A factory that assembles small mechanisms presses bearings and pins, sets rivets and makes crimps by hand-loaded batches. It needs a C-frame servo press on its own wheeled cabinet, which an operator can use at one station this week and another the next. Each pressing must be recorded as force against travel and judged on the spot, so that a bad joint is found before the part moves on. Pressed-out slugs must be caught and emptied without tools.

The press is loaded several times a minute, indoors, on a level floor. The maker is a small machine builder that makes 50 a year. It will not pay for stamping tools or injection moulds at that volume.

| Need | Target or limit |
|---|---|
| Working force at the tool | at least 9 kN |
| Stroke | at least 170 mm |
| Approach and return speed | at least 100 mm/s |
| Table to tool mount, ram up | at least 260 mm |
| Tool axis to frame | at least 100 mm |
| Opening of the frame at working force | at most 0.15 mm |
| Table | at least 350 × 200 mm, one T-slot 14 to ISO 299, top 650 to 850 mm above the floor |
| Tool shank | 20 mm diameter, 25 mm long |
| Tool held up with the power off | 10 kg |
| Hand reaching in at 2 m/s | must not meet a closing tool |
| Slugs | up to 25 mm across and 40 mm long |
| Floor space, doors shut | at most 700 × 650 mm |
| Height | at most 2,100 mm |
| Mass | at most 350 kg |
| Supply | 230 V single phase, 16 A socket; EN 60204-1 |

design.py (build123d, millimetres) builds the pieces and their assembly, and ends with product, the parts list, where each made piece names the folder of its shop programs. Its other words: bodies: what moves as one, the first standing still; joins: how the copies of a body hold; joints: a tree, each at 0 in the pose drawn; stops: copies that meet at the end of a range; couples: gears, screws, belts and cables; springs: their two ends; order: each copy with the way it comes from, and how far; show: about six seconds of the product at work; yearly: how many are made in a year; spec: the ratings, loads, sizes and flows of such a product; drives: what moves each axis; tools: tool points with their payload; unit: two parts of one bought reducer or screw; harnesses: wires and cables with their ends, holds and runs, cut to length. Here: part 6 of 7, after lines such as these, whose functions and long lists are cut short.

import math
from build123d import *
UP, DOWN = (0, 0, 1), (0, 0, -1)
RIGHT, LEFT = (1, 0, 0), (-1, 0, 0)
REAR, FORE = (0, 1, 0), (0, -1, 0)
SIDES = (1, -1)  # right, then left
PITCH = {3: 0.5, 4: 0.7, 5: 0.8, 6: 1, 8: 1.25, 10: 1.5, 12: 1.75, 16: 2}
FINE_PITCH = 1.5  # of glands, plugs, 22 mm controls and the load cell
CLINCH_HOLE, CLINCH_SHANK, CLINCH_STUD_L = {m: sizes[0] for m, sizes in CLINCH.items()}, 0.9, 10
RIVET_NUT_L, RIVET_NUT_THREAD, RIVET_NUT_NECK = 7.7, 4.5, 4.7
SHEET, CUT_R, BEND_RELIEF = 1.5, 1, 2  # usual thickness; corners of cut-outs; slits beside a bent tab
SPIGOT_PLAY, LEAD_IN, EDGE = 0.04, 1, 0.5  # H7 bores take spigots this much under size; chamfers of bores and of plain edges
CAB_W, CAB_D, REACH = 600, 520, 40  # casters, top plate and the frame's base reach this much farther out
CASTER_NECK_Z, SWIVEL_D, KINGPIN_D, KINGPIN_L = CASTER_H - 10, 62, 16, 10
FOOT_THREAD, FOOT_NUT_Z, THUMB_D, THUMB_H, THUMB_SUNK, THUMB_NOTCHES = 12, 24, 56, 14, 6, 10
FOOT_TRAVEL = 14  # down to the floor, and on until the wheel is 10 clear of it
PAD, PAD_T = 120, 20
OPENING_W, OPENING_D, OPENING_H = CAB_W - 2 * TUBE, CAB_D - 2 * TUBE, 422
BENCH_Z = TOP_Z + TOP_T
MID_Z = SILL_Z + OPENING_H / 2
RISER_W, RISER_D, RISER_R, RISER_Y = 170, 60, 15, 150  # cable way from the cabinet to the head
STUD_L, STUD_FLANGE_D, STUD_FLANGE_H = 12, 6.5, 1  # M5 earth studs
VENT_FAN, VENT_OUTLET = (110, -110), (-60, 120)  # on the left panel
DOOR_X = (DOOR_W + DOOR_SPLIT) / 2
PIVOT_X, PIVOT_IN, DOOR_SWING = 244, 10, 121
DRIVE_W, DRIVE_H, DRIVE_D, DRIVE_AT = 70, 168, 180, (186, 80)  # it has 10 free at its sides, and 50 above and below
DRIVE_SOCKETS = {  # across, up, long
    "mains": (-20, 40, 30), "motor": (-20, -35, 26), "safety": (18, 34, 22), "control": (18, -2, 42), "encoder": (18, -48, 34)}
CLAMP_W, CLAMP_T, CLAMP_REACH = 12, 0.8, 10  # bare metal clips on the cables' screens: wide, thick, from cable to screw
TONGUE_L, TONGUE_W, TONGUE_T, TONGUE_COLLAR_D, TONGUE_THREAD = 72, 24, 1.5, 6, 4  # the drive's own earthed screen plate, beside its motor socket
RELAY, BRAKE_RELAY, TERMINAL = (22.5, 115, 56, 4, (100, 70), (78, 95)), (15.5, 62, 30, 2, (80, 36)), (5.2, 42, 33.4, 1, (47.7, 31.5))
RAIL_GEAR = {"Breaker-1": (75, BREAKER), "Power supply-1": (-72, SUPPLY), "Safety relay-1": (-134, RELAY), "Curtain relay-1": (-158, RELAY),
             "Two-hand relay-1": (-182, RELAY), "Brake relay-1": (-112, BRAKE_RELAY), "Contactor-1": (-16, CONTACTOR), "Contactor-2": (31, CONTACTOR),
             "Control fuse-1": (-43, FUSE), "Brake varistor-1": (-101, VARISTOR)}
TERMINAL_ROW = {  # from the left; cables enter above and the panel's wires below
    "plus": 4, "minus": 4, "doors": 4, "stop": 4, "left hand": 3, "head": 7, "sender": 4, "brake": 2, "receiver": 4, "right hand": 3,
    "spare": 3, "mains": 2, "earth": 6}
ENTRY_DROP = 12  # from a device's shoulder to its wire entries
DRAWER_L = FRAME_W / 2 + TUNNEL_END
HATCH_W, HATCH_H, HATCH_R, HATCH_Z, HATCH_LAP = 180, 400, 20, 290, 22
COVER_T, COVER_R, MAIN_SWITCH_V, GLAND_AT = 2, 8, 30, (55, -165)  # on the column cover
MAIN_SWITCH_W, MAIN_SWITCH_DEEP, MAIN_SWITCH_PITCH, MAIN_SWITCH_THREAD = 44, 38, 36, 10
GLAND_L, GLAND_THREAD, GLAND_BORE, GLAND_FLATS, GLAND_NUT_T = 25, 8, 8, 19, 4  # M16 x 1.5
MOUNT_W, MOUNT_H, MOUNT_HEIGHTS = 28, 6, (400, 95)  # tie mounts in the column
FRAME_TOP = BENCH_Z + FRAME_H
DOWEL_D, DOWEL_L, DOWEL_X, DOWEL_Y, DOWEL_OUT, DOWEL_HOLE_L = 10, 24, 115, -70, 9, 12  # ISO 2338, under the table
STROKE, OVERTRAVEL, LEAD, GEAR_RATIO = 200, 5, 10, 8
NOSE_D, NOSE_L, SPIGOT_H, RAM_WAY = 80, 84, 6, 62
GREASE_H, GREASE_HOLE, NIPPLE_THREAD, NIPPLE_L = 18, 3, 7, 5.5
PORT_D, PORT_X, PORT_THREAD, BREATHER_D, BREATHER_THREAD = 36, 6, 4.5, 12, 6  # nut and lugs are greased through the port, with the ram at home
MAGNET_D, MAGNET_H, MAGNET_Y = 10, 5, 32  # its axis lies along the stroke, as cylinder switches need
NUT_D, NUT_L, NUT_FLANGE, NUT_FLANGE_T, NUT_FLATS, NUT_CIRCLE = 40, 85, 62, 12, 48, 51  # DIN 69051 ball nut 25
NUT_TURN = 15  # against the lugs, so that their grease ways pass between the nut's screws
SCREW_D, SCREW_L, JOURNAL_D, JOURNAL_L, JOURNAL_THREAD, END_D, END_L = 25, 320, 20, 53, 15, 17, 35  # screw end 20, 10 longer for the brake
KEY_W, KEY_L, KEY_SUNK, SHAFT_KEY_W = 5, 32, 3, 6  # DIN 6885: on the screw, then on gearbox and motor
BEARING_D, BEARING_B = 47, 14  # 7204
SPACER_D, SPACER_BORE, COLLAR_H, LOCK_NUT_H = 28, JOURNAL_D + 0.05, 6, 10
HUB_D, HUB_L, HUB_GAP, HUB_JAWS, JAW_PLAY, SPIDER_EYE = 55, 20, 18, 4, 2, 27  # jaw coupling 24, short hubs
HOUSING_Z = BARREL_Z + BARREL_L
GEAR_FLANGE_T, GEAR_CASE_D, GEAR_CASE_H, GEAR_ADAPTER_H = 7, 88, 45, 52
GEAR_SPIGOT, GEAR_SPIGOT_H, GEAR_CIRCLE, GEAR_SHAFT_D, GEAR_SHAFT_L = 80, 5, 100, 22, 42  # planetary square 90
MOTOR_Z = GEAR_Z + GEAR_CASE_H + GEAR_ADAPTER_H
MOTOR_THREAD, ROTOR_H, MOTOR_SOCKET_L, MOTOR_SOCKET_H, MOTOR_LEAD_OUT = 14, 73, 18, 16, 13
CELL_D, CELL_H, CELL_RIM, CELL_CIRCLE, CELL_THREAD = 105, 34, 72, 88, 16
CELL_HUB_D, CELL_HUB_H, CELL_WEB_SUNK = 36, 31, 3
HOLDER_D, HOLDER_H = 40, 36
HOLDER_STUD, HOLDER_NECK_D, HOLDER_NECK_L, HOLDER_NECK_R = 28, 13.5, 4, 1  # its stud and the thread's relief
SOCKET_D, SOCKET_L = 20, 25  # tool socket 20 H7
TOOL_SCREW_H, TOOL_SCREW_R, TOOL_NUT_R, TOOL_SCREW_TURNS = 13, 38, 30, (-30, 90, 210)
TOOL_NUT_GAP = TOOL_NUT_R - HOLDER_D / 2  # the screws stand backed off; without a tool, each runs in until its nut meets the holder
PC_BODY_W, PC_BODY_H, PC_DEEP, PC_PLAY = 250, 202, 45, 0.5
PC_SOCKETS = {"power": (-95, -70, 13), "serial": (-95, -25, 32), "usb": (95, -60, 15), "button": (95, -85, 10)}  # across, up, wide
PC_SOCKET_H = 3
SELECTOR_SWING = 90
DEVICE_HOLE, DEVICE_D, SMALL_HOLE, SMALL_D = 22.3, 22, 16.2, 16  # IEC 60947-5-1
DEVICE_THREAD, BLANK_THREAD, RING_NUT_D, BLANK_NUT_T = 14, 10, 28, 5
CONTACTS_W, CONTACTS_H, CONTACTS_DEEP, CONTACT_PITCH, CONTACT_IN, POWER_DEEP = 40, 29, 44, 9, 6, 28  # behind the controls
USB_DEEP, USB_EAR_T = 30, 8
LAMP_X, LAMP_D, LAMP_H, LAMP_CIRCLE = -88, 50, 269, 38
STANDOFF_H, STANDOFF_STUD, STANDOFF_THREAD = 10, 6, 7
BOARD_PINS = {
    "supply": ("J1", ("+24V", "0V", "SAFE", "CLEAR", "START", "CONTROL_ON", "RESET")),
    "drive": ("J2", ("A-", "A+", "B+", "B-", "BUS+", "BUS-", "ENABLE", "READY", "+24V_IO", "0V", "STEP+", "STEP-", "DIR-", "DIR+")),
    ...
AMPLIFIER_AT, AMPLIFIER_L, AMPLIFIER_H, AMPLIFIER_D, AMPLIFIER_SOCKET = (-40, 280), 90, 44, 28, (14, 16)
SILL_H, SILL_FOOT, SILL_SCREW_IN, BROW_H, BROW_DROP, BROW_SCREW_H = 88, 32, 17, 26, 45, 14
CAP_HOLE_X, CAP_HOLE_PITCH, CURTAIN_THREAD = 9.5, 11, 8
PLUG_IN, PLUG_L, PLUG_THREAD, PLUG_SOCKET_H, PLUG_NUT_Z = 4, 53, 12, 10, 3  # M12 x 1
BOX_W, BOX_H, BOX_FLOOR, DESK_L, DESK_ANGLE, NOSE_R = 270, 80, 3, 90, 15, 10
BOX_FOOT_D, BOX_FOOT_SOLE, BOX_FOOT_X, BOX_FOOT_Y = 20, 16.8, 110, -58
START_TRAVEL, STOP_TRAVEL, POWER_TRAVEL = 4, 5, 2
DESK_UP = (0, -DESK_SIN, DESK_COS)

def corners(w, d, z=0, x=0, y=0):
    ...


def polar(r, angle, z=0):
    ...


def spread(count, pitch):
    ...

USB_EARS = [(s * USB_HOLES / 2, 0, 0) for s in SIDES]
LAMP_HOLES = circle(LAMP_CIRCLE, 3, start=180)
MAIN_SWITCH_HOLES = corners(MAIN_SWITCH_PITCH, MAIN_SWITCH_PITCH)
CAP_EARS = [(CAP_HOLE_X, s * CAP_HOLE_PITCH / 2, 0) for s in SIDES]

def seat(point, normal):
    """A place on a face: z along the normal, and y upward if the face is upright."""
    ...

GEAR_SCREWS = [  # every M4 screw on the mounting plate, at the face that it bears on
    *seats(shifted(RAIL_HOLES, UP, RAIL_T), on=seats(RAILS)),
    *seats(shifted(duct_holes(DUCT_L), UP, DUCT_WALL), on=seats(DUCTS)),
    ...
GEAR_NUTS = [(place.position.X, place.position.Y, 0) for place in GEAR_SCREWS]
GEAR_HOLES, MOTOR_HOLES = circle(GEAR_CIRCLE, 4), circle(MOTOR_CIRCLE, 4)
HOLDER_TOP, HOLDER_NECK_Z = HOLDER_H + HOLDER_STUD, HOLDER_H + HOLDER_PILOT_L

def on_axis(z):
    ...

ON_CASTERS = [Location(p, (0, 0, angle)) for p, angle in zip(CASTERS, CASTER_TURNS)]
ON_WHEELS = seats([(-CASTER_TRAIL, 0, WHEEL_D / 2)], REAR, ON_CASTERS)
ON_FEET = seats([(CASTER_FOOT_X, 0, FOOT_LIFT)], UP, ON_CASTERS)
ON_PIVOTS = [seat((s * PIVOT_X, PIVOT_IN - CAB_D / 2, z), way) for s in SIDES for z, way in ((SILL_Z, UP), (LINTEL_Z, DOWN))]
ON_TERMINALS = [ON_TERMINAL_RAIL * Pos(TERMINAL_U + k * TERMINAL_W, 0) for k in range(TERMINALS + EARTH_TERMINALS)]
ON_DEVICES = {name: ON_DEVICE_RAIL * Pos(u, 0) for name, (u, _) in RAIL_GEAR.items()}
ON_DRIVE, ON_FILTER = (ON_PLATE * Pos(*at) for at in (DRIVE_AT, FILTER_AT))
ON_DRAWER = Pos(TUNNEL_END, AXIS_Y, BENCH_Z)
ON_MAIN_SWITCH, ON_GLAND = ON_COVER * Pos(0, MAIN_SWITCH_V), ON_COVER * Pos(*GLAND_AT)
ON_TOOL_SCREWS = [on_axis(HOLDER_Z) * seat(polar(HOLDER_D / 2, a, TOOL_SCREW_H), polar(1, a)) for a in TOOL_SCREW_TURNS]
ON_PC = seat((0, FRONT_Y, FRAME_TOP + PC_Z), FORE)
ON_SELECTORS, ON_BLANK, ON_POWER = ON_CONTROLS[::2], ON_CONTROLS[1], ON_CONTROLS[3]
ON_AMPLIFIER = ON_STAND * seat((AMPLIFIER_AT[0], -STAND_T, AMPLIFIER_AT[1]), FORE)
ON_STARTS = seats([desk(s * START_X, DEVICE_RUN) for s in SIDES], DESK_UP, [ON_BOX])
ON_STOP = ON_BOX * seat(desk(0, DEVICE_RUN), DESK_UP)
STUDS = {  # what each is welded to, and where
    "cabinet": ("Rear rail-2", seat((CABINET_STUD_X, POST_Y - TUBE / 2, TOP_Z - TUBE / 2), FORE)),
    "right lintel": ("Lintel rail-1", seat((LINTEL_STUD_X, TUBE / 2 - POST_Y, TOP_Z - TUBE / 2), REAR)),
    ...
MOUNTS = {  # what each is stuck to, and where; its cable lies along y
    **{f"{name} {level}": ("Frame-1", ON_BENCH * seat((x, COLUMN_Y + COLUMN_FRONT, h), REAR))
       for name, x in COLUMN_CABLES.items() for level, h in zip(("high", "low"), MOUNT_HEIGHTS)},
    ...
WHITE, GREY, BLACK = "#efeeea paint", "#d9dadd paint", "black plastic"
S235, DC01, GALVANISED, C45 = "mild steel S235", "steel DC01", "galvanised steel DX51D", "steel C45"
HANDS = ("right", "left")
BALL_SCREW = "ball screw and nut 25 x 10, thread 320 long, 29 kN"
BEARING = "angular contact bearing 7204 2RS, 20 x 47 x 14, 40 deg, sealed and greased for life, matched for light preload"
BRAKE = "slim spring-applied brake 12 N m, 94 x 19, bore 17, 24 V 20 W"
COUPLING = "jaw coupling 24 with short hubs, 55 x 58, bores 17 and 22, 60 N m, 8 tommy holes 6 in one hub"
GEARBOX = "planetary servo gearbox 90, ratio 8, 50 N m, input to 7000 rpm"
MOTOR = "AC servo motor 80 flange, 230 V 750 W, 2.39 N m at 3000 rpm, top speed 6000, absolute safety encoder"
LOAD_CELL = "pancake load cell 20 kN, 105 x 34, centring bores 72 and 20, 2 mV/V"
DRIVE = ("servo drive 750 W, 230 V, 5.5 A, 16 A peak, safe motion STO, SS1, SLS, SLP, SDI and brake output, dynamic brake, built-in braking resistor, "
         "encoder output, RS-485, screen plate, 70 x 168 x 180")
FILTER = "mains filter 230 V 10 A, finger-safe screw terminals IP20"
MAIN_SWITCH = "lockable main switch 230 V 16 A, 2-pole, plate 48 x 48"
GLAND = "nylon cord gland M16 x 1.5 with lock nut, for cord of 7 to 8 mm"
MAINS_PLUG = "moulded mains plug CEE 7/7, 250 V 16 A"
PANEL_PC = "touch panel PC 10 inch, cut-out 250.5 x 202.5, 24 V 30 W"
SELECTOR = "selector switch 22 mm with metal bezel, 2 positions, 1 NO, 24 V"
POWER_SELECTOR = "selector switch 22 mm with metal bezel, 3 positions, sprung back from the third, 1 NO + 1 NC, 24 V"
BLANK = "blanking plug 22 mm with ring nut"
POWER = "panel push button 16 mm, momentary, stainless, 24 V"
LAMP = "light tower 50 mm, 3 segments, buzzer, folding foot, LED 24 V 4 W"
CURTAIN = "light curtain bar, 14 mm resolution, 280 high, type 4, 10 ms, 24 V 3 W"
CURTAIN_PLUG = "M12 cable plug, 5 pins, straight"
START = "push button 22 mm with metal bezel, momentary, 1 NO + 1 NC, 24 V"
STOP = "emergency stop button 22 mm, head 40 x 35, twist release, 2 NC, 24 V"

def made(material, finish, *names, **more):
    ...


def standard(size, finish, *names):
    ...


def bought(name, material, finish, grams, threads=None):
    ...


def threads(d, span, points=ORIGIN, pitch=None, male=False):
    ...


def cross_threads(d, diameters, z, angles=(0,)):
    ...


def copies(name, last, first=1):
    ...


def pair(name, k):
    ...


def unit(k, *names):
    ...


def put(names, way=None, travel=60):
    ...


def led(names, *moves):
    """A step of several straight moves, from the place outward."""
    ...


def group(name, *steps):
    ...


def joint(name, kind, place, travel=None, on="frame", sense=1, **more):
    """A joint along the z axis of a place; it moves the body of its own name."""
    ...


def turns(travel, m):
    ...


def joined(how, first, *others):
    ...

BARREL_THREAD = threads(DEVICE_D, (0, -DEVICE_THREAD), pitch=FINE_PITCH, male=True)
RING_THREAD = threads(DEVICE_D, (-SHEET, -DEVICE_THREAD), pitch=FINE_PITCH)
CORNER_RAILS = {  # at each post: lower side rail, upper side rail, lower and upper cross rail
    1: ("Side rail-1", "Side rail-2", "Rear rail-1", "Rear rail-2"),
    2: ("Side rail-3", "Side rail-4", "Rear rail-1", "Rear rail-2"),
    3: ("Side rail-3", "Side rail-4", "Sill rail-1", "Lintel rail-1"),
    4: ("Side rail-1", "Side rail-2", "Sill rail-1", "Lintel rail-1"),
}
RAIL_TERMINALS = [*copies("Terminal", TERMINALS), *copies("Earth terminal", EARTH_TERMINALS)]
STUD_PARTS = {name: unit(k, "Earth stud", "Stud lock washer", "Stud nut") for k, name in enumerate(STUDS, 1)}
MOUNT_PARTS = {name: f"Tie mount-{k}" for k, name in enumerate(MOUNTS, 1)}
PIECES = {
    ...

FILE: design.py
    "Outlet filter": bought("cabinet outlet filter, cut-out 92", "ABS V0", "light grey plastic", 100),
    # switchgear
    **made(GALVANISED, "zinc steel", "Mounting plate", "Board stand"),
    "DIN rail": bought("top-hat rail EN 60715 35 x 7.5, 300 long", "steel", "zinc steel", 106),
    "Duct": bought("slotted wiring duct 30 x 80, 312 long", "PVC", "grey plastic", 87),
    "Duct lid": bought("wiring duct lid 30, 312 long", "PVC", "grey plastic", 22),
    "Riser duct": bought("slotted wiring duct 30 x 80, 380 long", "PVC", "grey plastic", 103),
    "Riser duct lid": bought("wiring duct lid 30, 380 long", "PVC", "grey plastic", 27),
    "Servo drive": bought(DRIVE, "aluminium and PC-ABS V0", "dark grey plastic", 1600),
    "Drive screen plate": bought(DRIVE, "steel", "zinc steel", 21, threads(4, (0, -TONGUE_THREAD), [(CLAMP_REACH, 0, 0)])),
    "Motor screen clamp": bought("earthing P-clip for a 7 mm screened cable, 12 wide, unlined, tinned", "brass", "nickel", 4),
    "Cell screen clamp": bought("earthing P-clip for a 4.5 mm screened cable, 12 wide, unlined, tinned", "brass", "nickel", 3.4),
    "Mains filter": bought(FILTER, "steel", "nickel", 200),
    "Filter terminal block": bought(FILTER, "PA6", BLACK, 70),
    "Breaker": bought("circuit breaker 2-pole C10 400 V", "PA6-GF30 V0", "light grey plastic", 136),
    "Contactor": bought("rail contactor 9 A, 3 poles and mirror contact, 24 V DC coil", "PA6-GF30 V0", "light grey plastic", 130),
    "Power supply": bought("switching supply for the rail, 230 V to 24 V 5 A, 120 W", "PA6-GF30 V0", "light grey plastic", 432),
    "Control fuse": bought("fuse terminal for the rail, hinged carrier, with 5 x 20 fuse F 2.5 A, 24 V", "PA6-GF30 V0", BLACK, 18),
    "Safety relay": bought("two-channel safety relay for stop button and door switches, monitored reset, 2 NO and 2 NO delayed 0.1 s, 24 V",
                           "PA6-GF30 V0", "yellow plastic", 193),
    "Curtain relay": bought("two-channel safety relay for a light curtain, 10 ms, 2 NO, 24 V", "PA6-GF30 V0", "yellow plastic", 193),
    "Two-hand relay": bought("two-hand safety relay 24 V, type IIIC, 2 NO", "PA6-GF30 V0", "yellow plastic", 193),
    "Brake relay": bought("interface relay 24 V 6 A with socket", "PA6-GF30 V0", "blue plastic", 60),
    "Brake varistor": bought("varistor module for the rail, 6.2 wide, for 24 V coils", "PA6-GF30 V0", BLACK, 15),
    "Terminal": bought("feed-through screw terminal for the rail, 2.5 mm2, 24 A", "PA6-GF30 V0", "light grey plastic", 7.3),
    "Earth terminal": bought("rail earth terminal 2.5 mm2", "PA6-GF30 V0", "#7fb52a plastic", 10),
    "End stop": bought("snap-on end stop for the rail, 5 wide", "PA6", "grey plastic", 4),
    "Terminal bridge": bought("plug-in bridge, 4 poles at 5.2, 24 A", "copper and PA6", "red plastic", 2),
    "Earth stud": bought("weld stud M5 x 12, ISO 13918 PT, steel 4.8, copper plated", S235, "copper", 1.62, threads(5, (STUD_FLANGE_H, STUD_L), male=True)),
    # frame
    **made("cast iron GJL-300", WHITE, "Frame"),
    **made(C45, "ground steel", "Table", "Thrust collar", "Bearing spacer"),
    **made(DC01, WHITE, "Column cover", "Scrap drawer", "Drawer side"),
    "Main switch body": bought(MAIN_SWITCH, "PA6", BLACK, 70, threads(4, (-COVER_T, -COVER_T - MAIN_SWITCH_THREAD), MAIN_SWITCH_HOLES)),
    "Main switch plate": bought(MAIN_SWITCH, "ABS", "yellow plastic", 9),
    "Main switch knob": bought(MAIN_SWITCH, "PA6", "red plastic", 8),
    "Cord gland": bought(GLAND, "PA6", BLACK, 6.4, threads(SMALL_D, (0, -GLAND_THREAD), pitch=FINE_PITCH, male=True)),
    "Gland nut": bought(GLAND, "PA6", BLACK, 1.3, threads(SMALL_D, (0, GLAND_NUT_T), pitch=FINE_PITCH)),
    "Mains plug": bought(MAINS_PLUG, "PVC", BLACK, 38),
    "Mains pin": bought(MAINS_PLUG, "brass", "nickel", 3),
    "Tie mount": bought("self-adhesive mount for cable ties, 28 x 28", "PA6", "white plastic", 2),
    "Work light": bought("LED light bar 172 x 17 x 8, 24 V 3 W", "aluminium", "aluminium", 40),
    "Light bush": bought("cord anchor bush for a 10 mm hole", "rubber", "black rubber", 1.2),
    "Curtain bush": bought("cord anchor bush for a 16 mm hole", "rubber", "black rubber", 3.5),
    # cylinder
    **made("cast iron GJL-300", "blackened steel", "Foot flange"),
    **made(C45, "blackened steel", "Bearing housing", "Bearing cap"),
    **made("bronze CuSn12", "bronze", "Ram bush", "Guide block"),
    **made("rubber PU", "#c98a2b rubber", "Lower bumper", "Upper bumper"),
    **made("aluminium 6061-T6", "aluminium", "Barrel"),
    **made("aluminium 6061-T6", "black paint", "Coupling housing"),
    **made(DC01, "black paint", "Coupling cover"),
    **made("alloy steel 42CrMo4", "chrome", "Ram"),
    **made(C45, "chrome", "Cell flange"),
    **made("alloy steel 42CrMo4", "chrome", "Tool holder",
           threads=threads(CELL_THREAD, (HOLDER_H + HOLDER_NECK_L, HOLDER_TOP), pitch=FINE_PITCH, male=True)
           + cross_threads(5, (HOLDER_D, SOCKET_D), TOOL_SCREW_H, TOOL_SCREW_TURNS)),
    "Wiper": bought("rod wiper 60 x 70 x 7, press-in", "rubber NBR", "black rubber", 12),
    "Grease nipple": bought("grease nipple DIN 71412 A M6", "steel", "zinc steel", 3, threads(6, (0, EDGE - NIPPLE_L), male=True)),
    "Port plug": bought("brass blanking plug M36 x 1.5, short thread", "brass", "nickel", 69,
                        threads(PORT_D, (0, -PORT_THREAD), pitch=FINE_PITCH, male=True)),
    "Breather": bought("breather plug M12 x 1.5 with sintered filter", "brass", "brass", 11,
                       threads(BREATHER_D, (0, -BREATHER_THREAD), pitch=FINE_PITCH, male=True)),
    "Position switch": bought("magnetic cylinder switch for T-slot, drop-in, with clamping clip and side lead, PNP 24 V", "PBT-GF30", BLACK, 2),
    "Bearing outer ring": bought(BEARING, "bearing steel 100Cr6", "ground steel", 50),
    "Bearing inner ring": bought(BEARING, "bearing steel 100Cr6", "ground steel", 61),
    "Ball screw": bought(BALL_SCREW, "bearing steel", "bright steel", 1316, threads(SCREW_D, (0, -SCREW_L), pitch=LEAD, male=True)
                         + threads(JOURNAL_D, (JOURNAL_L - JOURNAL_THREAD, JOURNAL_L), pitch=1, male=True)),
    "Ball nut": bought(BALL_SCREW, "bearing steel", "grey steel", 572, threads(SCREW_D, (NUT_FLANGE_T, NUT_FLANGE_T - NUT_L), pitch=LEAD)
                       + cross_threads(6, (NUT_FLATS, NUT_FLATS - 2 * NIPPLE_THREAD), NUT_FLANGE_T / 2, (270,))),
    "Lock nut": bought("precision lock nut M20 x 1, 32 x 10, radial screws", "alloy steel 42CrMo4", "blackened steel", 36,
                       threads(JOURNAL_D, (0, LOCK_NUT_H), pitch=1)),
    "Key": bought("parallel key DIN 6885 A 5 x 5 x 32", C45, "steel", 6),
    "Brake body": bought(BRAKE, "steel", "zinc steel", 660),
    "Brake disc": bought(BRAKE, "steel", "steel", 110),
    "Lower hub": bought(COUPLING, "steel", "steel", 372, cross_threads(5, (HUB_D, END_D + KEY_W), HUB_L / 2)),

    "Upper hub": bought(COUPLING, "steel", "steel", 329, cross_threads(5, (HUB_D, GEAR_SHAFT_D + SHAFT_KEY_W), HUB_L / 2)),
    "Spider": bought(COUPLING, "polyurethane rubber", "red rubber", 21),
    "Gearbox case": bought(GEARBOX, "steel", "nickel", 2000),
    "Gearbox adapter": bought(GEARBOX, "aluminium", "black paint", 750, threads(6, (GEAR_ADAPTER_H, GEAR_ADAPTER_H - MOTOR_THREAD), MOTOR_HOLES)),
    "Gearbox shaft": bought(GEARBOX, "alloy steel 42CrMo4", "steel", 290),
    "Gearbox hub": bought(GEARBOX, "steel", "steel", 222),
    "Motor case": bought(MOTOR, "aluminium and steel", "black paint", 2050),
    "Motor shaft": bought(MOTOR, C45, "steel", 250),
    "Magnet": {"bought": f"MAGNET {MAGNET_D}x{MAGNET_H}"},
    "Load cell": bought(LOAD_CELL, "alloy steel", "nickel", 1800, threads(CELL_THREAD, (0, CELL_HUB_H), pitch=FINE_PITCH)),
    "Cell elbow": bought(LOAD_CELL, "PA6", BLACK, 8),
    "Coiled cord": bought("retractile cord 4 x 0.14 screened, coil 20, stretches to 400", "TPU", BLACK, 28),
    "Cord bush": bought("cord anchor bush for a 26 mm hole", "rubber", "black rubber", 9),
    # head
    **made(DC01, WHITE, "Right head side", "Left head side", "Head roof", "Head lap", "Head back", "Head face", "Right head cheek", "Left head cheek",
           "Service cover", "Roof lid"),
    **made("FR4", "green", "Control board"),
    **made(S235, "zinc steel", "Lamp shelf"),
    "Head fan": bought("cabinet filter fan, cut-out 92, 20 m3/h, 24 V 2.4 W", "ABS V0", "light grey plastic", 300),
    "Panel PC": bought(PANEL_PC, "aluminium", "black paint", 2300),
    "Screen": bought(PANEL_PC, "glass", "#1668d8 plastic", 160),
    "PC clamp": bought("panel mounting clip with jack screw", "steel", "zinc steel", 9),
    "Selector collar": bought(SELECTOR, "zinc", "chrome", 20, BARREL_THREAD),
    "Selector knob": bought(SELECTOR, "PA6", BLACK, 8),
    "Selector contacts": bought(SELECTOR, "PA6", "grey plastic", 23, RING_THREAD),
    "Power selector collar": bought(POWER_SELECTOR, "zinc", "chrome", 20, BARREL_THREAD),
    "Power selector knob": bought(POWER_SELECTOR, "PA6", BLACK, 8),
    "Power selector contacts": bought(POWER_SELECTOR, "PA6", "grey plastic", 33, RING_THREAD),
    "Blanking plug": bought(BLANK, "PA6", "#b4b4b2 plastic", 4, threads(DEVICE_D, (0, -BLANK_THREAD), pitch=FINE_PITCH, male=True)),
    "Blanking nut": bought(BLANK, "PA6", "grey plastic", 2, threads(DEVICE_D, (0, BLANK_NUT_T), pitch=FINE_PITCH)),
    "Power collar": bought(POWER, "stainless steel", "chrome", 14, threads(SMALL_D, (0, -DEVICE_THREAD), pitch=1, male=True)),
    "Power button": bought(POWER, "stainless steel", "blackened steel", 3),
    "Power nut": bought(POWER, "brass", "nickel", 3, threads(SMALL_D, (0, GLAND_NUT_T), pitch=1)),
    "USB socket": bought("USB-A panel socket with lead", "PVC", BLACK, 15, threads(3, (-SHEET, -SHEET - USB_EAR_T), USB_EARS)),
    "Grease cap": bought("hole plug 22 mm, flat head 26.5, panel 0.8 to 3.2", "PA6", "white plastic", 1.5),
    "Roof grommet": bought("rubber grommet for a 30 mm hole, 30 x 24, 1.5 mm panel", "rubber", "black rubber", 3),
    "Standoff": bought("brass board pillar M3 x 10 with 6 mm stud", "brass", "brass", 2,
                       threads(3, (0, -STANDOFF_STUD), male=True) + threads(3, (STANDOFF_H, STANDOFF_H - STANDOFF_THREAD))),
    "Cell amplifier": bought("load cell amplifier 24 V 1 W, 0 to 10 V", "aluminium", "aluminium", 110),
    "Lamp bush": bought("cord anchor bush for a 12 mm hole", "rubber", "black rubber", 1.8),
    "Lamp foot": bought(LAMP, "ABS", "white plastic", 45),
    "Lamp tube": bought(LAMP, "aluminium", "chrome", 8),
    "Lamp body": bought(LAMP, "ABS", "white plastic", 170),
    "Green lens": bought(LAMP, "PC", "#2f8a35 plastic", 16),
    "Amber lens": bought(LAMP, "PC", "#f2a52a plastic", 16),
    "Red lens": bought(LAMP, "PC", "#d0202e plastic", 16),
    # guard and button box
    **made(DC01, WHITE, "Right guard panel", "Left guard panel", "Right guard floor", "Left guard floor", "Post cap",
           "Guard lid", "Guard sill", "Guard brow",
           "Box tray", "Box cheek", "Box strip", "Box lid"),
    **made(S235, WHITE, "Guard post", "Guard rail"),
    **made("stainless steel 304", "stainless steel", "Curtain bracket"),
    "Bracket nut": bought("blind rivet nut M4, flat head, sheet 0.5-3, steel", "zinc steel", "zinc steel", 1.38,
                          threads(4, (RIVET_NUT_THREAD - RIVET_NUT_L, -RIVET_NUT_L))) | {"set": True},
    "Floor grommet": bought("rubber grommet for a 12 mm hole, 12 x 8, 2 mm panel", "rubber", "#d9dadd rubber", 0.95),
    "Box foot": {"bought": f"FOOT {BOX_FOOT_D}x{BOX_FLOOR}"},
    "Curtain bar": bought(CURTAIN, "aluminium", "#f5b10e paint", 260),
    "Curtain window": bought(CURTAIN, "acrylic", BLACK, 14),
    "Curtain cap": bought(CURTAIN, "PA6-GF30", BLACK, 14, threads(3, (0, -CURTAIN_THREAD), CAP_EARS)),
    "Curtain socket": bought(CURTAIN, "PA6-GF30", BLACK, 20,
                             threads(3, (0, -CURTAIN_THREAD), CAP_EARS) + threads(PLUG_THREAD, (1, PLUG_SOCKET_H), [(-PLUG_IN, 0, 0)], pitch=1, male=True)),
    "Curtain plug": bought(CURTAIN_PLUG, "PVC", "#b0b0ac plastic", 12),
    "Curtain plug nut": bought(CURTAIN_PLUG, "brass", "nickel", 5, threads(PLUG_THREAD, (PLUG_NUT_Z, PLUG_SOCKET_H), pitch=1)),
    "Start collar": bought(START, "zinc", "chrome", 20, BARREL_THREAD),
    "Start button": bought(START, "PC", "#2c7a44 plastic", 3),
    "Start contacts": bought(START, "PA6", "grey plastic", 33, RING_THREAD),
    "Stop collar": bought(STOP, "PA6", BLACK, 14, BARREL_THREAD),
    "Stop button": bought(STOP, "PA6", "#b3202c plastic", 14),
    "Stop contacts": bought(STOP, "PA6", "grey plastic", 32, RING_THREAD),
    # fasteners
    **standard("ISO7380 M3x6", "zinc steel", "Catch screw", "Coupling cover screw", "Back screw", "Service screw", "Roof screw", "Board screw", "Lid screw"),
    **standard("ISO7380 M3x8", "zinc steel", "Curtain screw"),
    **standard("ISO7380 M3x8", "blackened steel", "Pull screw", "USB screw"),
    **standard("ISO7380 M4x8", "zinc steel", "Switchgear screw", "Amplifier screw", "Screen clamp screw"),
    **standard("ISO7380 M4x10", "zinc steel", "Bracket screw"),
    **standard("ISO7380 M4x16", "zinc steel", "Main switch screw", "Lamp screw"),
    **standard("ISO7380 M5x10", "zinc steel", "Column cover screw", "Earth screw", "Head screw", "Stand screw", "Guard screw",
               "Sill screw", "Brow screw"),
    **standard("ISO7380 M6x10", "zinc steel", "Shell screw"),
    **standard("ISO4762 M3x10", "zinc steel", "Light screw"),
    **standard("ISO4762 M4x20", "blackened steel", "Brake screw"),
    **standard("ISO4762 M5x16", "blackened steel", "Bearing cap screw"),
    **standard("ISO4762 M5x25", "blackened steel", "Tool screw"),
    **standard("ISO4762 M6x10", "zinc steel", "Plate screw"),
    **standard("ISO4762 M6x12", "zinc steel", "Box screw"),
    **standard("ISO4762 M6x16", "blackened steel", "Motor screw", "Shelf screw"),
    **standard("ISO4762 M6x20", "blackened steel", "Gearbox screw"),
    **standard("ISO4762 M6x40", "blackened steel", "Nut screw", "Cell screw"),
    **standard("ISO4762 M6x45", "blackened steel", "Housing screw"),
    **standard("ISO4762 M8x20", "blackened steel", "Ram screw"),
    **standard("ISO4762 M8x45", "blackened steel", "Barrel screw"),
    **standard("ISO4762 M10x40", "blackened steel", "Table screw"),
    **standard("ISO4762 M10x50", "blackened steel", "Flange bolt"),
    **standard("ISO4762 M12x55", "blackened steel", "Frame bolt"),
    **standard("ISO4017 M8x16", "zinc steel", "Caster bolt"),
    **standard("ISO4026 M5x10", "blackened steel", "Hub screw"),
    **standard("ISO4032 M5", "zinc steel", "Tool screw nut", "Stud nut"),
    **standard("ISO10511 M3", "zinc steel", "Interlock nut"),
    **standard(f"STUD M3x{CLINCH_STUD_L}", "zinc steel", "Interlock stud"),
    **standard("CLINCH M3", "zinc steel", "Back nut", "Service nut", "Roof nut", "Standoff nut", "Lid nut"),
    **standard("CLINCH M4", "zinc steel", "Switchgear nut", "Amplifier nut", "Screen clamp nut"),
    **standard("CLINCH M6", "zinc steel", "Shell nut"),
    **standard(f"ISO2338 {DOWEL_D}x{DOWEL_L}", "ground steel", "Table dowel"),
    **dict.fromkeys(("Earth lock washer", "Stud lock washer"), bought("serrated lock washer DIN 6798 A 5.3", "spring steel", "zinc steel", 0.3)),
    "Frame washer": bought("washer ISO 7092 M12, 13 x 20 x 2", "steel", "blackened steel", 3),
}

BODIES = {
    "frame": ["Frame-1"],
    "ram": [*unit(1, "Ram", "Guide block", "Magnet", "Ball nut", "Cell flange", "Load cell", "Cell elbow", "Tool holder"), *copies("Nut screw", 6),
            *copies("Ram screw", 4), *copies("Cell screw", 8), *copies("Grease nipple", 3, 2)],
    **{f"{name.lower()} {k}": [f"{name}-{k}"] for name in ("Tool screw", "Tool screw nut") for k in (1, 2, 3)},
    "screw": [*unit(1, "Ball screw", "Thrust collar", "Bearing spacer", "Lock nut", "Key", "Brake disc", "Lower hub", "Spider", "Upper hub", "Gearbox shaft"),
              *copies("Bearing inner ring", 2), *copies("Hub screw", 2)],
    "rotor": unit(1, "Motor shaft", "Gearbox hub"),
    **{f"{hand} door": [*unit(k, "Door", "Door stile", "Door strike", "Door pull", "Interlock magnet"), *pair("Pull screw", k),
                        *pair("Interlock stud", k), *pair("Interlock nut", k), *STUD_PARTS[f"{hand} door"], *["Split seal-1"] * (hand == "right")]
       for k, hand in enumerate(HANDS, 1)},
    **{f"{hand} start": [f"Start button-{k}"] for k, hand in enumerate(HANDS, 1)},
    "scrap drawer": ["Scrap drawer-1", *copies("Drawer side", 2)],
    "emergency stop": ["Stop button-1"],
    "mode selector": ["Selector knob-1"],
    "power selector": ["Power selector knob-1"],
    "computer button": ["Power button-1"],
    "main switch": ["Main switch knob-1"],
    **{f"swivel {k}": [f"Caster body-{k}"] for k in CORNER_RAILS},
    **{f"wheel {k}": [f"Caster wheel-{k}"] for k in CORNER_RAILS},
    **{f"foot {k}": unit(k, "Caster foot", "Caster thumb wheel") for k in CORNER_RAILS},
}

JOINS = [
    # thread locker secures door pivots, caster bolts, the tool holder and every screw that turns or travels with the drive
    # cabinet: MIG fillets ground flush outside, panels stitched from inside, their seams and corners filled with sealer before coating
    *[join for k, rails in CORNER_RAILS.items() for join in joined("weld", f"Post-{k}", *rails)],
    *[join for k, rails in CORNER_RAILS.items() for join in joined("weld", f"Corner pad-{k}", f"Post-{k}", *rails[::2])],
    *[join for k in (1, 2) for join in joined("weld", f"Bearer-{k}", "Lintel rail-1", "Rear rail-2")],
    *[join for k in (1, 2) for join in joined("weld", f"Plate carrier-{k}", *copies("Rear rail", 2))],
    *[join for k, rail in enumerate(unit(1, "Sill rail", "Lintel rail"), 1) for join in joined("weld", rail, *pair("Pivot pad", k))],
    *joined("weld", "Tie bar-1", *copies("Bearer", 2)),
    *joined("weld", "Top plate-1", "Side rail-2", "Side rail-4", "Rear rail-2", "Lintel rail-1"),
    *joined("weld", "Cabinet floor-1", "Side rail-1", "Side rail-3", "Rear rail-1", "Sill rail-1"),
    *joined("weld", "Side panel-1", "Side rail-1", "Side rail-2", "Post-1", "Post-4"),
    *joined("weld", "Vent panel-1", "Side rail-3", "Side rail-4", "Post-2", "Post-3"),
    *joined("weld", "Rear panel-1", "Rear rail-1", "Rear rail-2", "Post-1", "Post-2"),
    *[[name, f"Door-{k}", "weld"] for k in (1, 2) for name in unit(k, "Door stile", "Door strike")],  # spot welds
    *joined("glue", "Door seal-1", "Sill rail-1", "Lintel rail-1", "Post-3", "Post-4"),
    ["Split seal-1", "Door-1", "glue"],
    # self-clinching studs and nuts, here and below, are pressed until the sheet flows into their undercut
    *[join for k in (1, 2) for join in joined("press", f"Door-{k}", *pair("Interlock stud", k))],
    *joined("press", "Mounting plate-1", *copies("Switchgear nut", len(GEAR_NUTS))),
    *[[name, "Vent panel-1", "snap"] for name in ("Filter fan-1", "Outlet filter-1")],
    *[[name, "DIN rail-1", "snap"] for name in RAIL_TERMINALS],
    *[[name, "DIN rail-2", "snap"] for name in RAIL_GEAR],
    *[[f"End stop-{k}", f"DIN rail-{(k + 1) // 2}", "snap"] for k in range(1, 5)],
    *[[f"Duct lid-{k}", f"Duct-{k}", "snap"] for k in (1, 2)],
    ["Riser duct lid-1", "Riser duct-1", "snap"],
    # each bridge plugs into the sprung sockets of four terminals, from this one on
    *[[f"Terminal bridge-{k}", f"Terminal-{n}", "press"] for k, n in enumerate((1, 1 + TERMINAL_ROW["plus"]), 1)],
    *[[MOUNT_PARTS[name], on, "glue"] for name, (on, _) in MOUNTS.items()],
    *[[STUD_PARTS[name][0], on, "weld"] for name, (on, _) in STUDS.items()],
    *[[*unit(k, "Caster thumb wheel", "Caster foot"), "press"] for k in CORNER_RAILS],  # by the caster's maker
    ["Mains plug-1", "Top plate-1", "rests"],
    *joined("press", "Frame-1", *copies("Table dowel", 2)),
    *joined("weld", "Scrap drawer-1", *copies("Drawer side", 2)),
    # cylinder
    ["Ram bush-1", "Foot flange-1", "press"],
    ["Wiper-1", "Foot flange-1", "press"],
    ["Lower bumper-1", "Foot flange-1", "glue"],
    ["Upper bumper-1", "Bearing cap-1", "glue"],
    ["Magnet-1", "Guide block-1", "glue"],
    *[[name, "Barrel-1", "clamp"] for name in copies("Position switch", 3)],
    *[[name, "Frame-1", "press"] for name in [*unit(1, "Cord bush", "Light bush"), *copies("Curtain bush", 2)]],
    # head, guards and button box: TIG, ground flush; the laps are spot welded
    *joined("weld", "Head roof-1", "Right head side-1", "Left head side-1"),
    ["Head lap-1", "Right head side-1", "weld"],
    ["Head lap-2", "Left head side-1", "weld"],
    *joined("weld", "Head face-1", "Right head cheek-1", "Left head cheek-1"),
    *[join for k, hand in enumerate(("Right", "Left"), 1) for join in (
        *joined("press", f"{hand} head side-1", *copies("Back nut", 3 * k, 3 * k - 2), *pair("Roof nut", k)),
        *joined("press", f"Head lap-{k}", *pair("Shell nut", k)),
        *[[name, f"Guard post-{k}", "stake"] for name in copies("Bracket nut", 4 * k, 4 * k - 3)])],  # their necks fold behind the wall
    *joined("press", "Board stand-1", *copies("Standoff nut", 6), *copies("Amplifier nut", 2), "Screen clamp nut-1"),
    *joined("press", "Left head side-1", *copies("Service nut", 4)),
    ["Grease cap-1", "Left head side-1", "snap"],
    *[[name, "Head back-1", "snap"] for name in ("Head fan-1", "Outlet filter-2")],
    ["Lamp bush-1", "Lamp shelf-1", "press"],
    *joined("press", "Box tray-1", *copies("Lid nut", 3)),
    *joined("glue", "Box tray-1", *copies("Box foot", 2)),
    ["Screen-1", "Panel PC-1", "glue"],  # by the computer's maker
    *[[name, "Panel PC-1", "clamp"] for name in copies("PC clamp", 4)],
    *[join for k, hand in enumerate(("Right", "Left"), 1) for join in (
        *joined("weld", f"{hand} guard panel-1", f"{hand} guard floor-1", f"Guard post-{k}", f"Guard rail-{k}"),
        *joined("weld", f"Guard post-{k}", f"{hand} guard floor-1", f"Guard rail-{k}", f"Post cap-{k}"),
        *joined("weld", f"Guard lid-{k}", f"{hand} guard panel-1", f"Guard rail-{k}", f"Post cap-{k}"))],
    *joined("weld", "Box tray-1", *copies("Box cheek", 2)),
    *joined("weld", "Box strip-1", *copies("Box cheek", 2)),
]

JOINTS = [
    joint("ram", "slide", on_axis(FRAME_TOP - NOSE_L / 2), [-OVERTRAVEL, STROKE - OVERTRAVEL], sense=-1),
    joint("screw", "hinge", on_axis(HOUSING_Z + BEARING_B)),
    joint("rotor", "hinge", on_axis(MOTOR_Z)),
    *[joint(f"tool screw {k}", "screw", place, turns(TOOL_NUT_GAP, 5), on="ram", sense=-1, pitch=PITCH[5]) for k, place in enumerate(ON_TOOL_SCREWS, 1)],
    *[joint(f"tool screw nut {k}", "screw", place * Pos(0, 0, TOOL_NUT_GAP), turns(TOOL_NUT_GAP, 5), on=f"tool screw {k}", sense=-1, pitch=PITCH[5])
      for k, place in enumerate(ON_TOOL_SCREWS, 1)],
    # a door swings by hand, and its magnetic catch keeps it shut
    *[joint(f"{hand} door", "hinge", place, [0, DOOR_SWING], sense=s, holds_by="hand") for hand, s, place in zip(HANDS, SIDES, ON_PIVOTS[::2])],
    joint("scrap drawer", "slide", ON_DRAWER * seat((-DRAWER_L / 2, 0, 0), LEFT), [0, DRAWER_L], comes_out=True),
    *[joint(f"{hand} start", "slide", place, [0, START_TRAVEL], sense=-1) for hand, place in zip(HANDS, ON_STARTS)],
    joint("emergency stop", "slide", ON_STOP, [0, STOP_TRAVEL], sense=-1),  # it latches when pressed, and a twist frees it
    # the power selector stands at off; midway is on, and it springs back there from reset
    *[joint(name, "hinge", place, [0, SELECTOR_SWING], sense=-1) for name, place in zip(("mode selector", "power selector"), ON_SELECTORS)],
    joint("computer button", "slide", ON_POWER, [0, POWER_TRAVEL], sense=-1),
    joint("main switch", "hinge", ON_MAIN_SWITCH, [0, SELECTOR_SWING]),
    *[joint(f"swivel {k}", "hinge", place * Pos(0, 0, CASTER_NECK_Z - 2)) for k, place in enumerate(ON_CASTERS, 1)],
    *[joint(f"wheel {k}", "hinge", place, on=f"swivel {k}") for k, place in enumerate(ON_WHEELS, 1)],
    *[joint(f"foot {k}", "screw", place * Pos(0, 0, FOOT_NUT_Z), turns(FOOT_TRAVEL, FOOT_THREAD), on=f"swivel {k}", sense=-1,
            pitch=PITCH[FOOT_THREAD]) for k, place in enumerate(ON_FEET, 1)],
]


def set_on(name, place, opening):
    """Square to its face; inside a housing it comes through an opening, by the middle of the room."""
    lift = place.z_axis.direction * 20
    return led(name, tuple(lift), *([tuple(Vector(opening[0]) - place.position - lift), opening[1]] if opening else []))


def stud_steps(*names, opening=None):
    return [set_on(part, STUDS[name][1], opening) for name in names for part in STUD_PARTS[name]]


def mount_steps(*pieces, opening=None):
    return [set_on(MOUNT_PARTS[name], place, opening) for name, (on, place) in MOUNTS.items() if on in pieces and name != "cord"]


DOORWAY, HATCHWAY = ((0, 0, MID_Z), (0, -CAB_D, 0)), ((0, RISER_Y, BENCH_Z + HATCH_Z), (0, 200, 0))

CABINET_STEPS = [
    *[group(name.lower(), put(f"{name}-1"), put(f"Pivot pad-{2 * k - 1}", RIGHT), put(f"Pivot pad-{2 * k}", LEFT))
      for k, name in enumerate(("Sill rail", "Lintel rail"), 1)],
    put("Post-1"), put(copies("Rear rail", 2), LEFT), put("Post-2", LEFT), put(copies("Side rail", 4), FORE), put("Post-3", FORE),
    put("@sill rail", FORE), put("@lintel rail", FORE), put("Post-4", FORE),
    put("Side panel-1", LEFT), put("Vent panel-1", RIGHT), put("Rear panel-1", FORE), put(copies("Bearer", 2), UP), put("Tie bar-1", UP),
    put(copies("Plate carrier", 2), FORE), put("Cabinet floor-1", DOWN), put(copies("Corner pad", 4), DOWN), put("Top plate-1", UP),
    *stud_steps("cabinet", "right lintel", "left lintel", opening=DOORWAY), *mount_steps("Lintel rail-1", "Top plate-1", "Vent panel-1", opening=DOORWAY),
    *[put(unit(k, "Caster plate", "Caster body", "Caster wheel", "Caster foot", "Caster thumb wheel"), DOWN) for k in CORNER_RAILS],
    *[led(copies("Caster bolt", 16)[k::4], (0, 0, -16.5), way) for k, way in enumerate(corners(2 * PAD, 2 * PAD))],
    group("switchgear", put("Mounting plate-1"), put(copies("Switchgear nut", len(GEAR_NUTS)), REAR),
          put([*copies("DIN rail", 2), *copies("Duct", 2), "Riser duct-1"], FORE), put(unit(1, "Servo drive", "Drive screen plate"), FORE),
          put(unit(1, "Mains filter", "Filter terminal block"), FORE),
          put(copies("Switchgear screw", len(GEAR_SCREWS)), FORE, 200),
          *[put(name, FORE, 200) for name in [*RAIL_TERMINALS, *RAIL_GEAR, *copies("End stop", 4)]],
          put(copies("Terminal bridge", 2), FORE), *mount_steps("Servo drive-1"), put("Motor screen clamp-1", LEFT), put("Screen clamp screw-1", LEFT)),
    put("@switchgear", FORE, 520), put(copies("Plate screw", 4), FORE, 520),
    led([*copies("Door catch", 2), *copies("Door switch", 2)], (0, -60, 0)), led(copies("Catch screw", 8), (0, 0, -20), (0, -60, 0)),
]

DOOR_STEPS = [  # a door is hung standing open, and its pivots go in from the front
    put("Door seal-1", FORE),
    *[step for k, hand in enumerate(HANDS, 1) for step in (
        group(f"{hand} door", put(f"Door-{k}"), put(unit(k, "Door stile", "Door strike"), REAR), put(pair("Interlock stud", k), UP),
              *stud_steps(f"{hand} door"), put(f"Door pull-{k}", REAR), put(pair("Pull screw", k), FORE),
              put(f"Interlock magnet-{k}", DOWN, 20), put(pair("Interlock nut", k), DOWN, 20), *[put("Split seal-1", LEFT)] * (hand == "right")),
        put(f"Pivot washer-{k}", FORE))],
    put("@right door", FORE),
    *[led(f"Door pivot-{k}", (0, 0, 30 * s), (0, 120, 0), (-PIVOT_X - DOOR_X, 0, 0), (0, -200, 0)) for k, s in enumerate(SIDES, 1)],
    put("@left door", FORE),
    *[led(f"Door pivot-{k}", (0, 0, 30 * s), (0, CAB_D / 2 - PIVOT_IN - u, 0), (0, 0, v + s * (OPENING_H / 2 - 30)), (-120, 0, 0))
      for k, s, (u, v) in zip((3, 4), SIDES, (VENT_FAN, VENT_OUTLET))],
    put(["Filter fan-1", "Outlet filter-1"], LEFT),
]

CYLINDER_STEPS = [
    group("bearing unit", put("Bearing housing-1"),
          *[put(unit(k, "Bearing outer ring", "Bearing inner ring"), DOWN) for k in (2, 1)],
          put("Bearing cap-1", DOWN), put(copies("Bearing cap screw", 4), DOWN), put("Upper bumper-1", DOWN)),
    group("foot", put("Foot flange-1"), put("Ram bush-1", DOWN, 120), put("Wiper-1", DOWN), put("Lower bumper-1", UP), put("Grease nipple-1", LEFT)),
    group("gearbox", put(unit(1, "Gearbox case", "Gearbox adapter", "Gearbox shaft", "Gearbox hub")), put("Upper hub-1", DOWN), put("Hub screw-2", RIGHT)),
    group("cylinder", put("Ram-1"), put("Guide block-1", UP), put("Magnet-1", UP), put(["Ball screw-1", "Ball nut-1"], UP, 300),
          put(copies("Nut screw", 6), UP, 160), put("Grease nipple-2", polar(-1, NUT_TURN)), put("Grease nipple-3", LEFT),
          put("Thrust collar-1", UP, 100), put("@bearing unit", UP, 120), put("Bearing spacer-1", UP), put("Lock nut-1", UP), put("Key-1", RIGHT),
          put("Barrel-1", DOWN, 450), put(copies("Barrel screw", 8, 5), UP, 120), put("@foot", DOWN, 200), put(copies("Barrel screw", 4), DOWN, 160),
          put(unit(1, "Brake body", "Brake disc"), UP), put(copies("Brake screw", 4), UP),
          put("Lower hub-1", UP), put("Hub screw-1", RIGHT), put("Spider-1", UP),
          put("Coupling housing-1", UP, 100), put(copies("Housing screw", 4), UP, 130), put("@gearbox", UP, 100),
          *[led(f"Gearbox screw-{k}", (0, 0, 22), way) for k, way in enumerate(GEAR_HOLES, 1)],
          put(["Motor case-1", "Motor shaft-1"], UP), put(copies("Motor screw", 4), UP, 120),
          put("Coupling cover-1", RIGHT), put(copies("Coupling cover screw", 4), RIGHT), put("Port plug-1", LEFT), put("Breather-1", REAR),
          put(copies("Position switch", 3), RIGHT), put("Lamp shelf-1", LEFT), put(copies("Shelf screw", 2), LEFT, 100)),
    put("@cylinder", UP, 120),
    led(["Flange bolt-1", "Flange bolt-4"], (0, 0, 60), (100, 0, 0)), led(["Flange bolt-2", "Flange bolt-3"], (0, 0, 60), (-100, 0, 0)),
    *[led(names, (0, 0, -70), (0, -300, 0))
      for names in ("Cell flange-1", copies("Ram screw", 4), ["Load cell-1", "Cell elbow-1"], copies("Cell screw", 8), "Tool holder-1")],
    put("Coiled cord-1", UP, 800), put("Cord bush-1", UP, 40),
    *[step for k, a in enumerate(TOOL_SCREW_TURNS, 1) for step in (
        group(f"tool screw {k}", put(f"Tool screw-{k}"), put(f"Tool screw nut-{k}", polar(-1, a), 30)),
        put(f"@tool screw {k}", polar(1, a), 20))],
]

HEAD_STEPS = [
    put("Work light-1", FORE), put(copies("Light screw", 2), DOWN, 30), put("Light bush-1", UP),
    group("board", put("Board stand-1"), put(copies("Standoff nut", 6), FORE), put([*copies("Amplifier nut", 2), "Screen clamp nut-1"], REAR),
          put(copies("Standoff", 6), REAR), put("Control board-1", REAR), put(copies("Board screw", 6), REAR),
          put("Cell amplifier-1", FORE), put(copies("Amplifier screw", 2), FORE), put("Cell screen clamp-1", FORE), put("Screen clamp screw-2", FORE)),
    put("@board", UP, 700), put(copies("Stand screw", 2), UP, 40), put("Earth lock washer-4", UP), put("Earth screw-4", UP),
    *[step for k, (hand, inward) in enumerate((("Right", LEFT), ("Left", RIGHT)), 1) for step in (
        group(f"lap {k}", put(f"Head lap-{k}"), put(pair("Shell nut", k), inward)),
        group(f"head side {k}", put(f"{hand} head side-1"), led(copies("Back nut", 3 * k, 3 * k - 2), (0, -10, 0), tuple(Vector(inward) * 80)),
              led(pair("Roof nut", k), (0, 0, -10), tuple(Vector(inward) * 80)),
              *[put(copies("Service nut", 4), inward)] * (hand == "Left"), put(f"@lap {k}", inward)))],
    group("head box", put("@head side 1"), put("Head roof-1", UP), put("@head side 2", LEFT),
          *stud_steps("head"), *mount_steps("Right head side-1", "Left head side-1", "Head roof-1"),
          put("Roof lid-1", UP), put(copies("Roof screw", 4), UP), put("Roof grommet-1", UP), put("USB socket-1", LEFT), put(copies("USB screw", 2), RIGHT)),
    put("@head box", REAR, 400), led(copies("Head screw", 6), (0, 0, 70), (0, -400, 0)),
    put(unit(1, "Lamp foot", "Lamp tube", "Lamp body", "Green lens", "Amber lens", "Red lens"), UP),
    *[led(f"Lamp screw-{k}", (0, 0, 16.5), (6 * min(x, 0), 6 * y, 0), (0, 0, LAMP_H)) for k, (x, y, _) in enumerate(LAMP_HOLES, 1)],
    led("Lamp bush-1", (0, 0, -20), (0, -150, 0)),
    group("front shell", put("Head face-1"), put("Right head cheek-1", RIGHT), put("Left head cheek-1", LEFT),
          put(["Panel PC-1", "Screen-1"], FORE), put(copies("PC clamp", 2), UP, 10), put(copies("PC clamp", 4, 3), DOWN, 10),
          *[put(unit(1, f"{name} collar", f"{name} knob"), FORE) for name in ("Selector", "Power selector")],
          put(unit(1, "Selector contacts", "Power selector contacts"), REAR, 100),
          put("Blanking plug-1", FORE), put("Blanking nut-1", REAR, 100), put(["Power collar-1", "Power button-1"], FORE), put("Power nut-1", REAR, 100)),
    put("@front shell", FORE, 150), put(copies("Shell screw", 2), RIGHT), put(copies("Shell screw", 4, 3), LEFT),
]

GUARD_STEPS = [step for k, (hand, out, inward) in enumerate((("Right", RIGHT, LEFT), ("Left", LEFT, RIGHT)), 1) for step in (
    group(f"guard {k}", put(f"{hand} guard floor-1"), put(f"Guard post-{k}", UP), put(f"Post cap-{k}", UP), put(f"{hand} guard panel-1", out, 200),
          put(f"Guard rail-{k}", UP), put(f"Guard lid-{k}", UP), put(copies("Bracket nut", 4 * k, 4 * k - 3), inward), put(f"Floor grommet-{k}", UP)),
    put(f"Curtain bush-{k}", out),
    put(f"@guard {k}", out, 200), put(copies("Guard screw", 5 * k, 5 * k - 4), out, 200),
    group(f"curtain {k}", put(unit(k, "Curtain bar", "Curtain window", "Curtain cap", "Curtain socket")),
          put(f"Curtain bracket-{2 * k - 1}", UP), put(pair("Curtain screw", 2 * k - 1), UP),
          put(f"Curtain bracket-{2 * k}", DOWN), put(pair("Curtain screw", 2 * k), DOWN)),
    put(f"@curtain {k}", FORE, 120), put(copies("Bracket screw", 4 * k, 4 * k - 3), inward, 40),
    put(unit(k, "Curtain plug", "Curtain plug nut"), DOWN, 15))]

BOX_STEPS = [
    put("Guard sill-1", UP), led(copies("Sill screw", 2), (0, 0, SILL_H + 22), (0, -300, 0)), put("Guard brow-1", FORE), put(copies("Brow screw", 2), FORE),
    group("button box", put("Box tray-1"), led(copies("Lid nut", 3), tuple(Vector(DESK_UP) * -10), (0, -120, 0)),
          put("Box cheek-1", RIGHT), put("Box strip-1", DESK_UP), put("Box cheek-2", LEFT), put(copies("Box foot", 2), DOWN)),
    put("@button box", FORE, 100), put(copies("Box screw", 2), FORE, 120),
    group("desk", put("Box lid-1"), *[put(unit(k, "Start collar", "Start button"), DESK_UP) for k in (1, 2)],
          put(["Stop collar-1", "Stop button-1"], DESK_UP),
          put([*copies("Start contacts", 2), "Stop contacts-1"], tuple(-Vector(DESK_UP)), 70)),
    put("@desk", DESK_UP, 100), put(copies("Lid screw", 6), DESK_UP),
]

COVER_STEPS = [
    group("column cover", put("Column cover-1"), put("Main switch body-1", FORE), put(["Main switch plate-1", "Main switch knob-1"], REAR),
          put(copies("Main switch screw", 4), REAR), put("Cord gland-1", REAR), put("Gland nut-1", FORE), *stud_steps("cover")),
    put("@column cover", REAR, 100), put(copies("Column cover screw", 6), REAR),
    group("head back", put("Head back-1"), put(["Head fan-1", "Outlet filter-2"], REAR)),
    put("@head back", REAR, 100), put(copies("Back screw", 6), REAR),
    put("Service cover-1", LEFT), put(copies("Service screw", 4), LEFT), put("Grease cap-1", LEFT),
    put([*copies("Duct lid", 2), "Riser duct lid-1"], FORE, 500),
    group("scrap drawer", put("Scrap drawer-1"), put("Drawer side-1", REAR), put("Drawer side-2", FORE)), put("@scrap drawer", LEFT, 320),
]


# ================================================================ wiring
# Supplies
#   230 V, 10 A    from the plug: Mains cord, main switch, Feeder, breaker, filter; then power supply, cabinet fan and, through both contactors, the drive;
#                  the doors open without a tool, so every terminal behind them is finger-safe, IP20 (EN 60204-1, 6.2.2 c)
#   24 V, 5 A      from the power supply, its 0 V earthed: through the 2.5 A control fuse relays, contactors, brake, curtain and the drive's logic;
#                  by the Head cable the control board, which has fuses of 2 A and 1 A
#   5 V, 3.3 V     from the control board's regulators, for its own logic
#   earth          frame, column cover, cabinet, both doors and the head, which the Motor cable crosses, each by a wire of its own;
#                  the head's front, the guards and the button box carry 24 V only
# Loads, each with what drives it and its cable
#   motor, 5 A                servo drive, Motor cable; its encoder answers by the Encoder cable; the drive's own resistor takes the 16 W of braking
#   brake, 24 V 0.8 A         brake relay, which the drive switches and the safety relay feeds, with a varistor across the coil; Brake cable
#   cabinet fan, 0.1 A        behind the mains filter, Power wiring
#   head fan, signal lamp     outputs of the control board, Head fan lead and Lamp lead
#   computer, work light      control board, Front loom
# Inputs, each with what reads it and its cable
#   load cell                 amplifier, 10 V at 20 kN, Cell lead; on to the control board by the Amplifier lead
#   the ram's position        control board, which counts the drive's encoder output A and B, with or without torque; Drive cable,
#                             whose bus also reads the absolute position, sets the torque limit and clears alarms
#   three position switches   control board, Position switch leads
#   mode selector             control board, Front loom
#   power selector            safety relay, Front loom and Head cable: off takes the relay's supply; a turn to reset and back starts it,
#                             through the contactors' mirror contacts, and nothing else does
#   stop button, both doors   safety relay on two channels, Left button cable and Door switch leads
#   light curtain             drive and curtain relay, each on two channels; Right and Left curtain cable
#   two start buttons         two-hand relay, Right and Left button cable
# Safety chain: three pairs of safe inputs on the drive, each of which restricts it when dead
#   SS1, pins 3 and 4         safety relay. The drive ramps to rest, sets the brake and takes the torque off;
#                             0.1 s later the delayed contacts drop both contactors and the brake's feed
#   SLS, pins 6 and 7         straight from the curtain. The drive ramps to rest; then it may rise at 10 mm/s to 25 below home, which frees a hand
#   SDI, pins 8 and 9         safety, curtain and two-hand relay in series. Without them the drive ramps to rest, and can only rise:
#                             return, retreat from an overload, homing and upward jog need no button
#   The two-hand relay is supplied through the curtain relay, so after any trip both buttons must be let go and pressed anew.
#   A stop takes 10 ms in the curtain, 4 in the drive's input and 20 on the ramp (5 N m of braking at the motor): 68 mm at 2 m/s, and the load cell's rim is 103 away.
#   The brake only holds, and the drive tries it at each reset. The control board only listens, at each relay's signal output Y32.
# Screens
#   Motor cable               all round in the motor's plug, and clamped to the drive's screen plate
#   Cell lead                 clamped to the bare board stand, under the amplifier
#   Encoder and Drive cable   on the metal hoods of their D-sub plugs
POWER_DEPTH, CONTROL_DEPTH = 10, 36  # of the two bundles in the ducts
WIRE_END_L = {"ferrule": 5, "lead": 0}  # how far each stands out of its terminal
EARTH_WIRE, BOND = "1.5 mm2 green-yellow", "2.5 mm2 green-yellow flex"
COLOURS = ("brown", "blue", "black", "grey", "white", "green", "yellow", "pink", "red", "violet", "orange", "white-green", "white-yellow", "white-blue")
DOWN_THE_COLUMN = ("high", MOUNT_HEIGHTS[0] - MOUNT_HEIGHTS[1] + 1, "low", 146, "bar")


def spot(place, x=0, y=0, z=0):
    return tuple((place * Pos(x, y, z)).position)


def middle_of(points):
    return tuple(sum(values) / len(values) for values in zip(*points))


def end(on, by, at, out, **more):
    return {"on": on, "by": by, "at": tuple(at), "out": out, **more}


def row(on, by, pins, out):
    """Single wire ends, each at its own pin."""
    return end(on, by, middle_of(pins.values()), out, pins=pins)


def plug(on, kind, at, out, along):
    return end(on, kind, at, out, row=along, fitted_in_place=True)

def on_board(socket, **more):
    return {"board": "Control board-1", "ref": BOARD_PINS[socket][0], "fitted_in_place": True, **more}


def on_drive(socket, kind):
    return plug("Servo drive-1", kind, spot(ON_DRIVE, *DRIVE_SOCKETS[socket][:2], DRIVE_D), FORE, UP)


def on_computer(socket, kind):
    return plug("Panel PC-1", kind, spot(ON_PC, *PC_SOCKETS[socket][:2], -PC_DEEP - PC_SOCKET_H), REAR, RIGHT)


def on_amplifier(s):
    at = spot(ON_AMPLIFIER, s * AMPLIFIER_SOCKET[0], -AMPLIFIER_H / 2, AMPLIFIER_SOCKET[1])
    return {**plug("Cell amplifier-1", "pluggable 3.81 4", at, DOWN, RIGHT), "keyed": "coding pegs"}


def on_contacts(on, place, *pins):
    places = {pin: spot(place, x, -CONTACTS_H / 2, CONTACT_IN - CONTACTS_DEEP) for pin, x in zip(pins, spread(4, CONTACT_PITCH)) if pin}
    return row(on, "ferrule", places, tuple(-place.y_axis.direction))


def on_terminals(side, group, *pins):
    """Ferrules above (1) or below (-1); pins count on from the group's first terminal."""
    names, (high, shoulder) = list(TERMINAL_ROW), TERMINAL[-1]
    first, pins = sum(TERMINAL_ROW[name] for name in names[:names.index(group)]), pins or range(1, TERMINAL_ROW[group] + 1)
    places = {str(pin): spot(ON_TERMINALS[first + pin - 1], 0, side * high / 2, shoulder - ENTRY_DROP) for pin in pins}
    return row(RAIL_TERMINALS[first + pins[0] - 1], "ferrule", places, (0, 0, side))


def on_device(side, name, *pins, tier=0):
    w, _, _, poles, *tiers = RAIL_GEAR[name][1]
    high, shoulder = tiers[tier]
    places = {pin: spot(ON_DEVICES[name], x, side * high / 2, shoulder - ENTRY_DROP) for pin, x in zip(pins, spread(poles, w / poles)) if pin}
    return row(name, "ferrule", places, (0, 0, side))
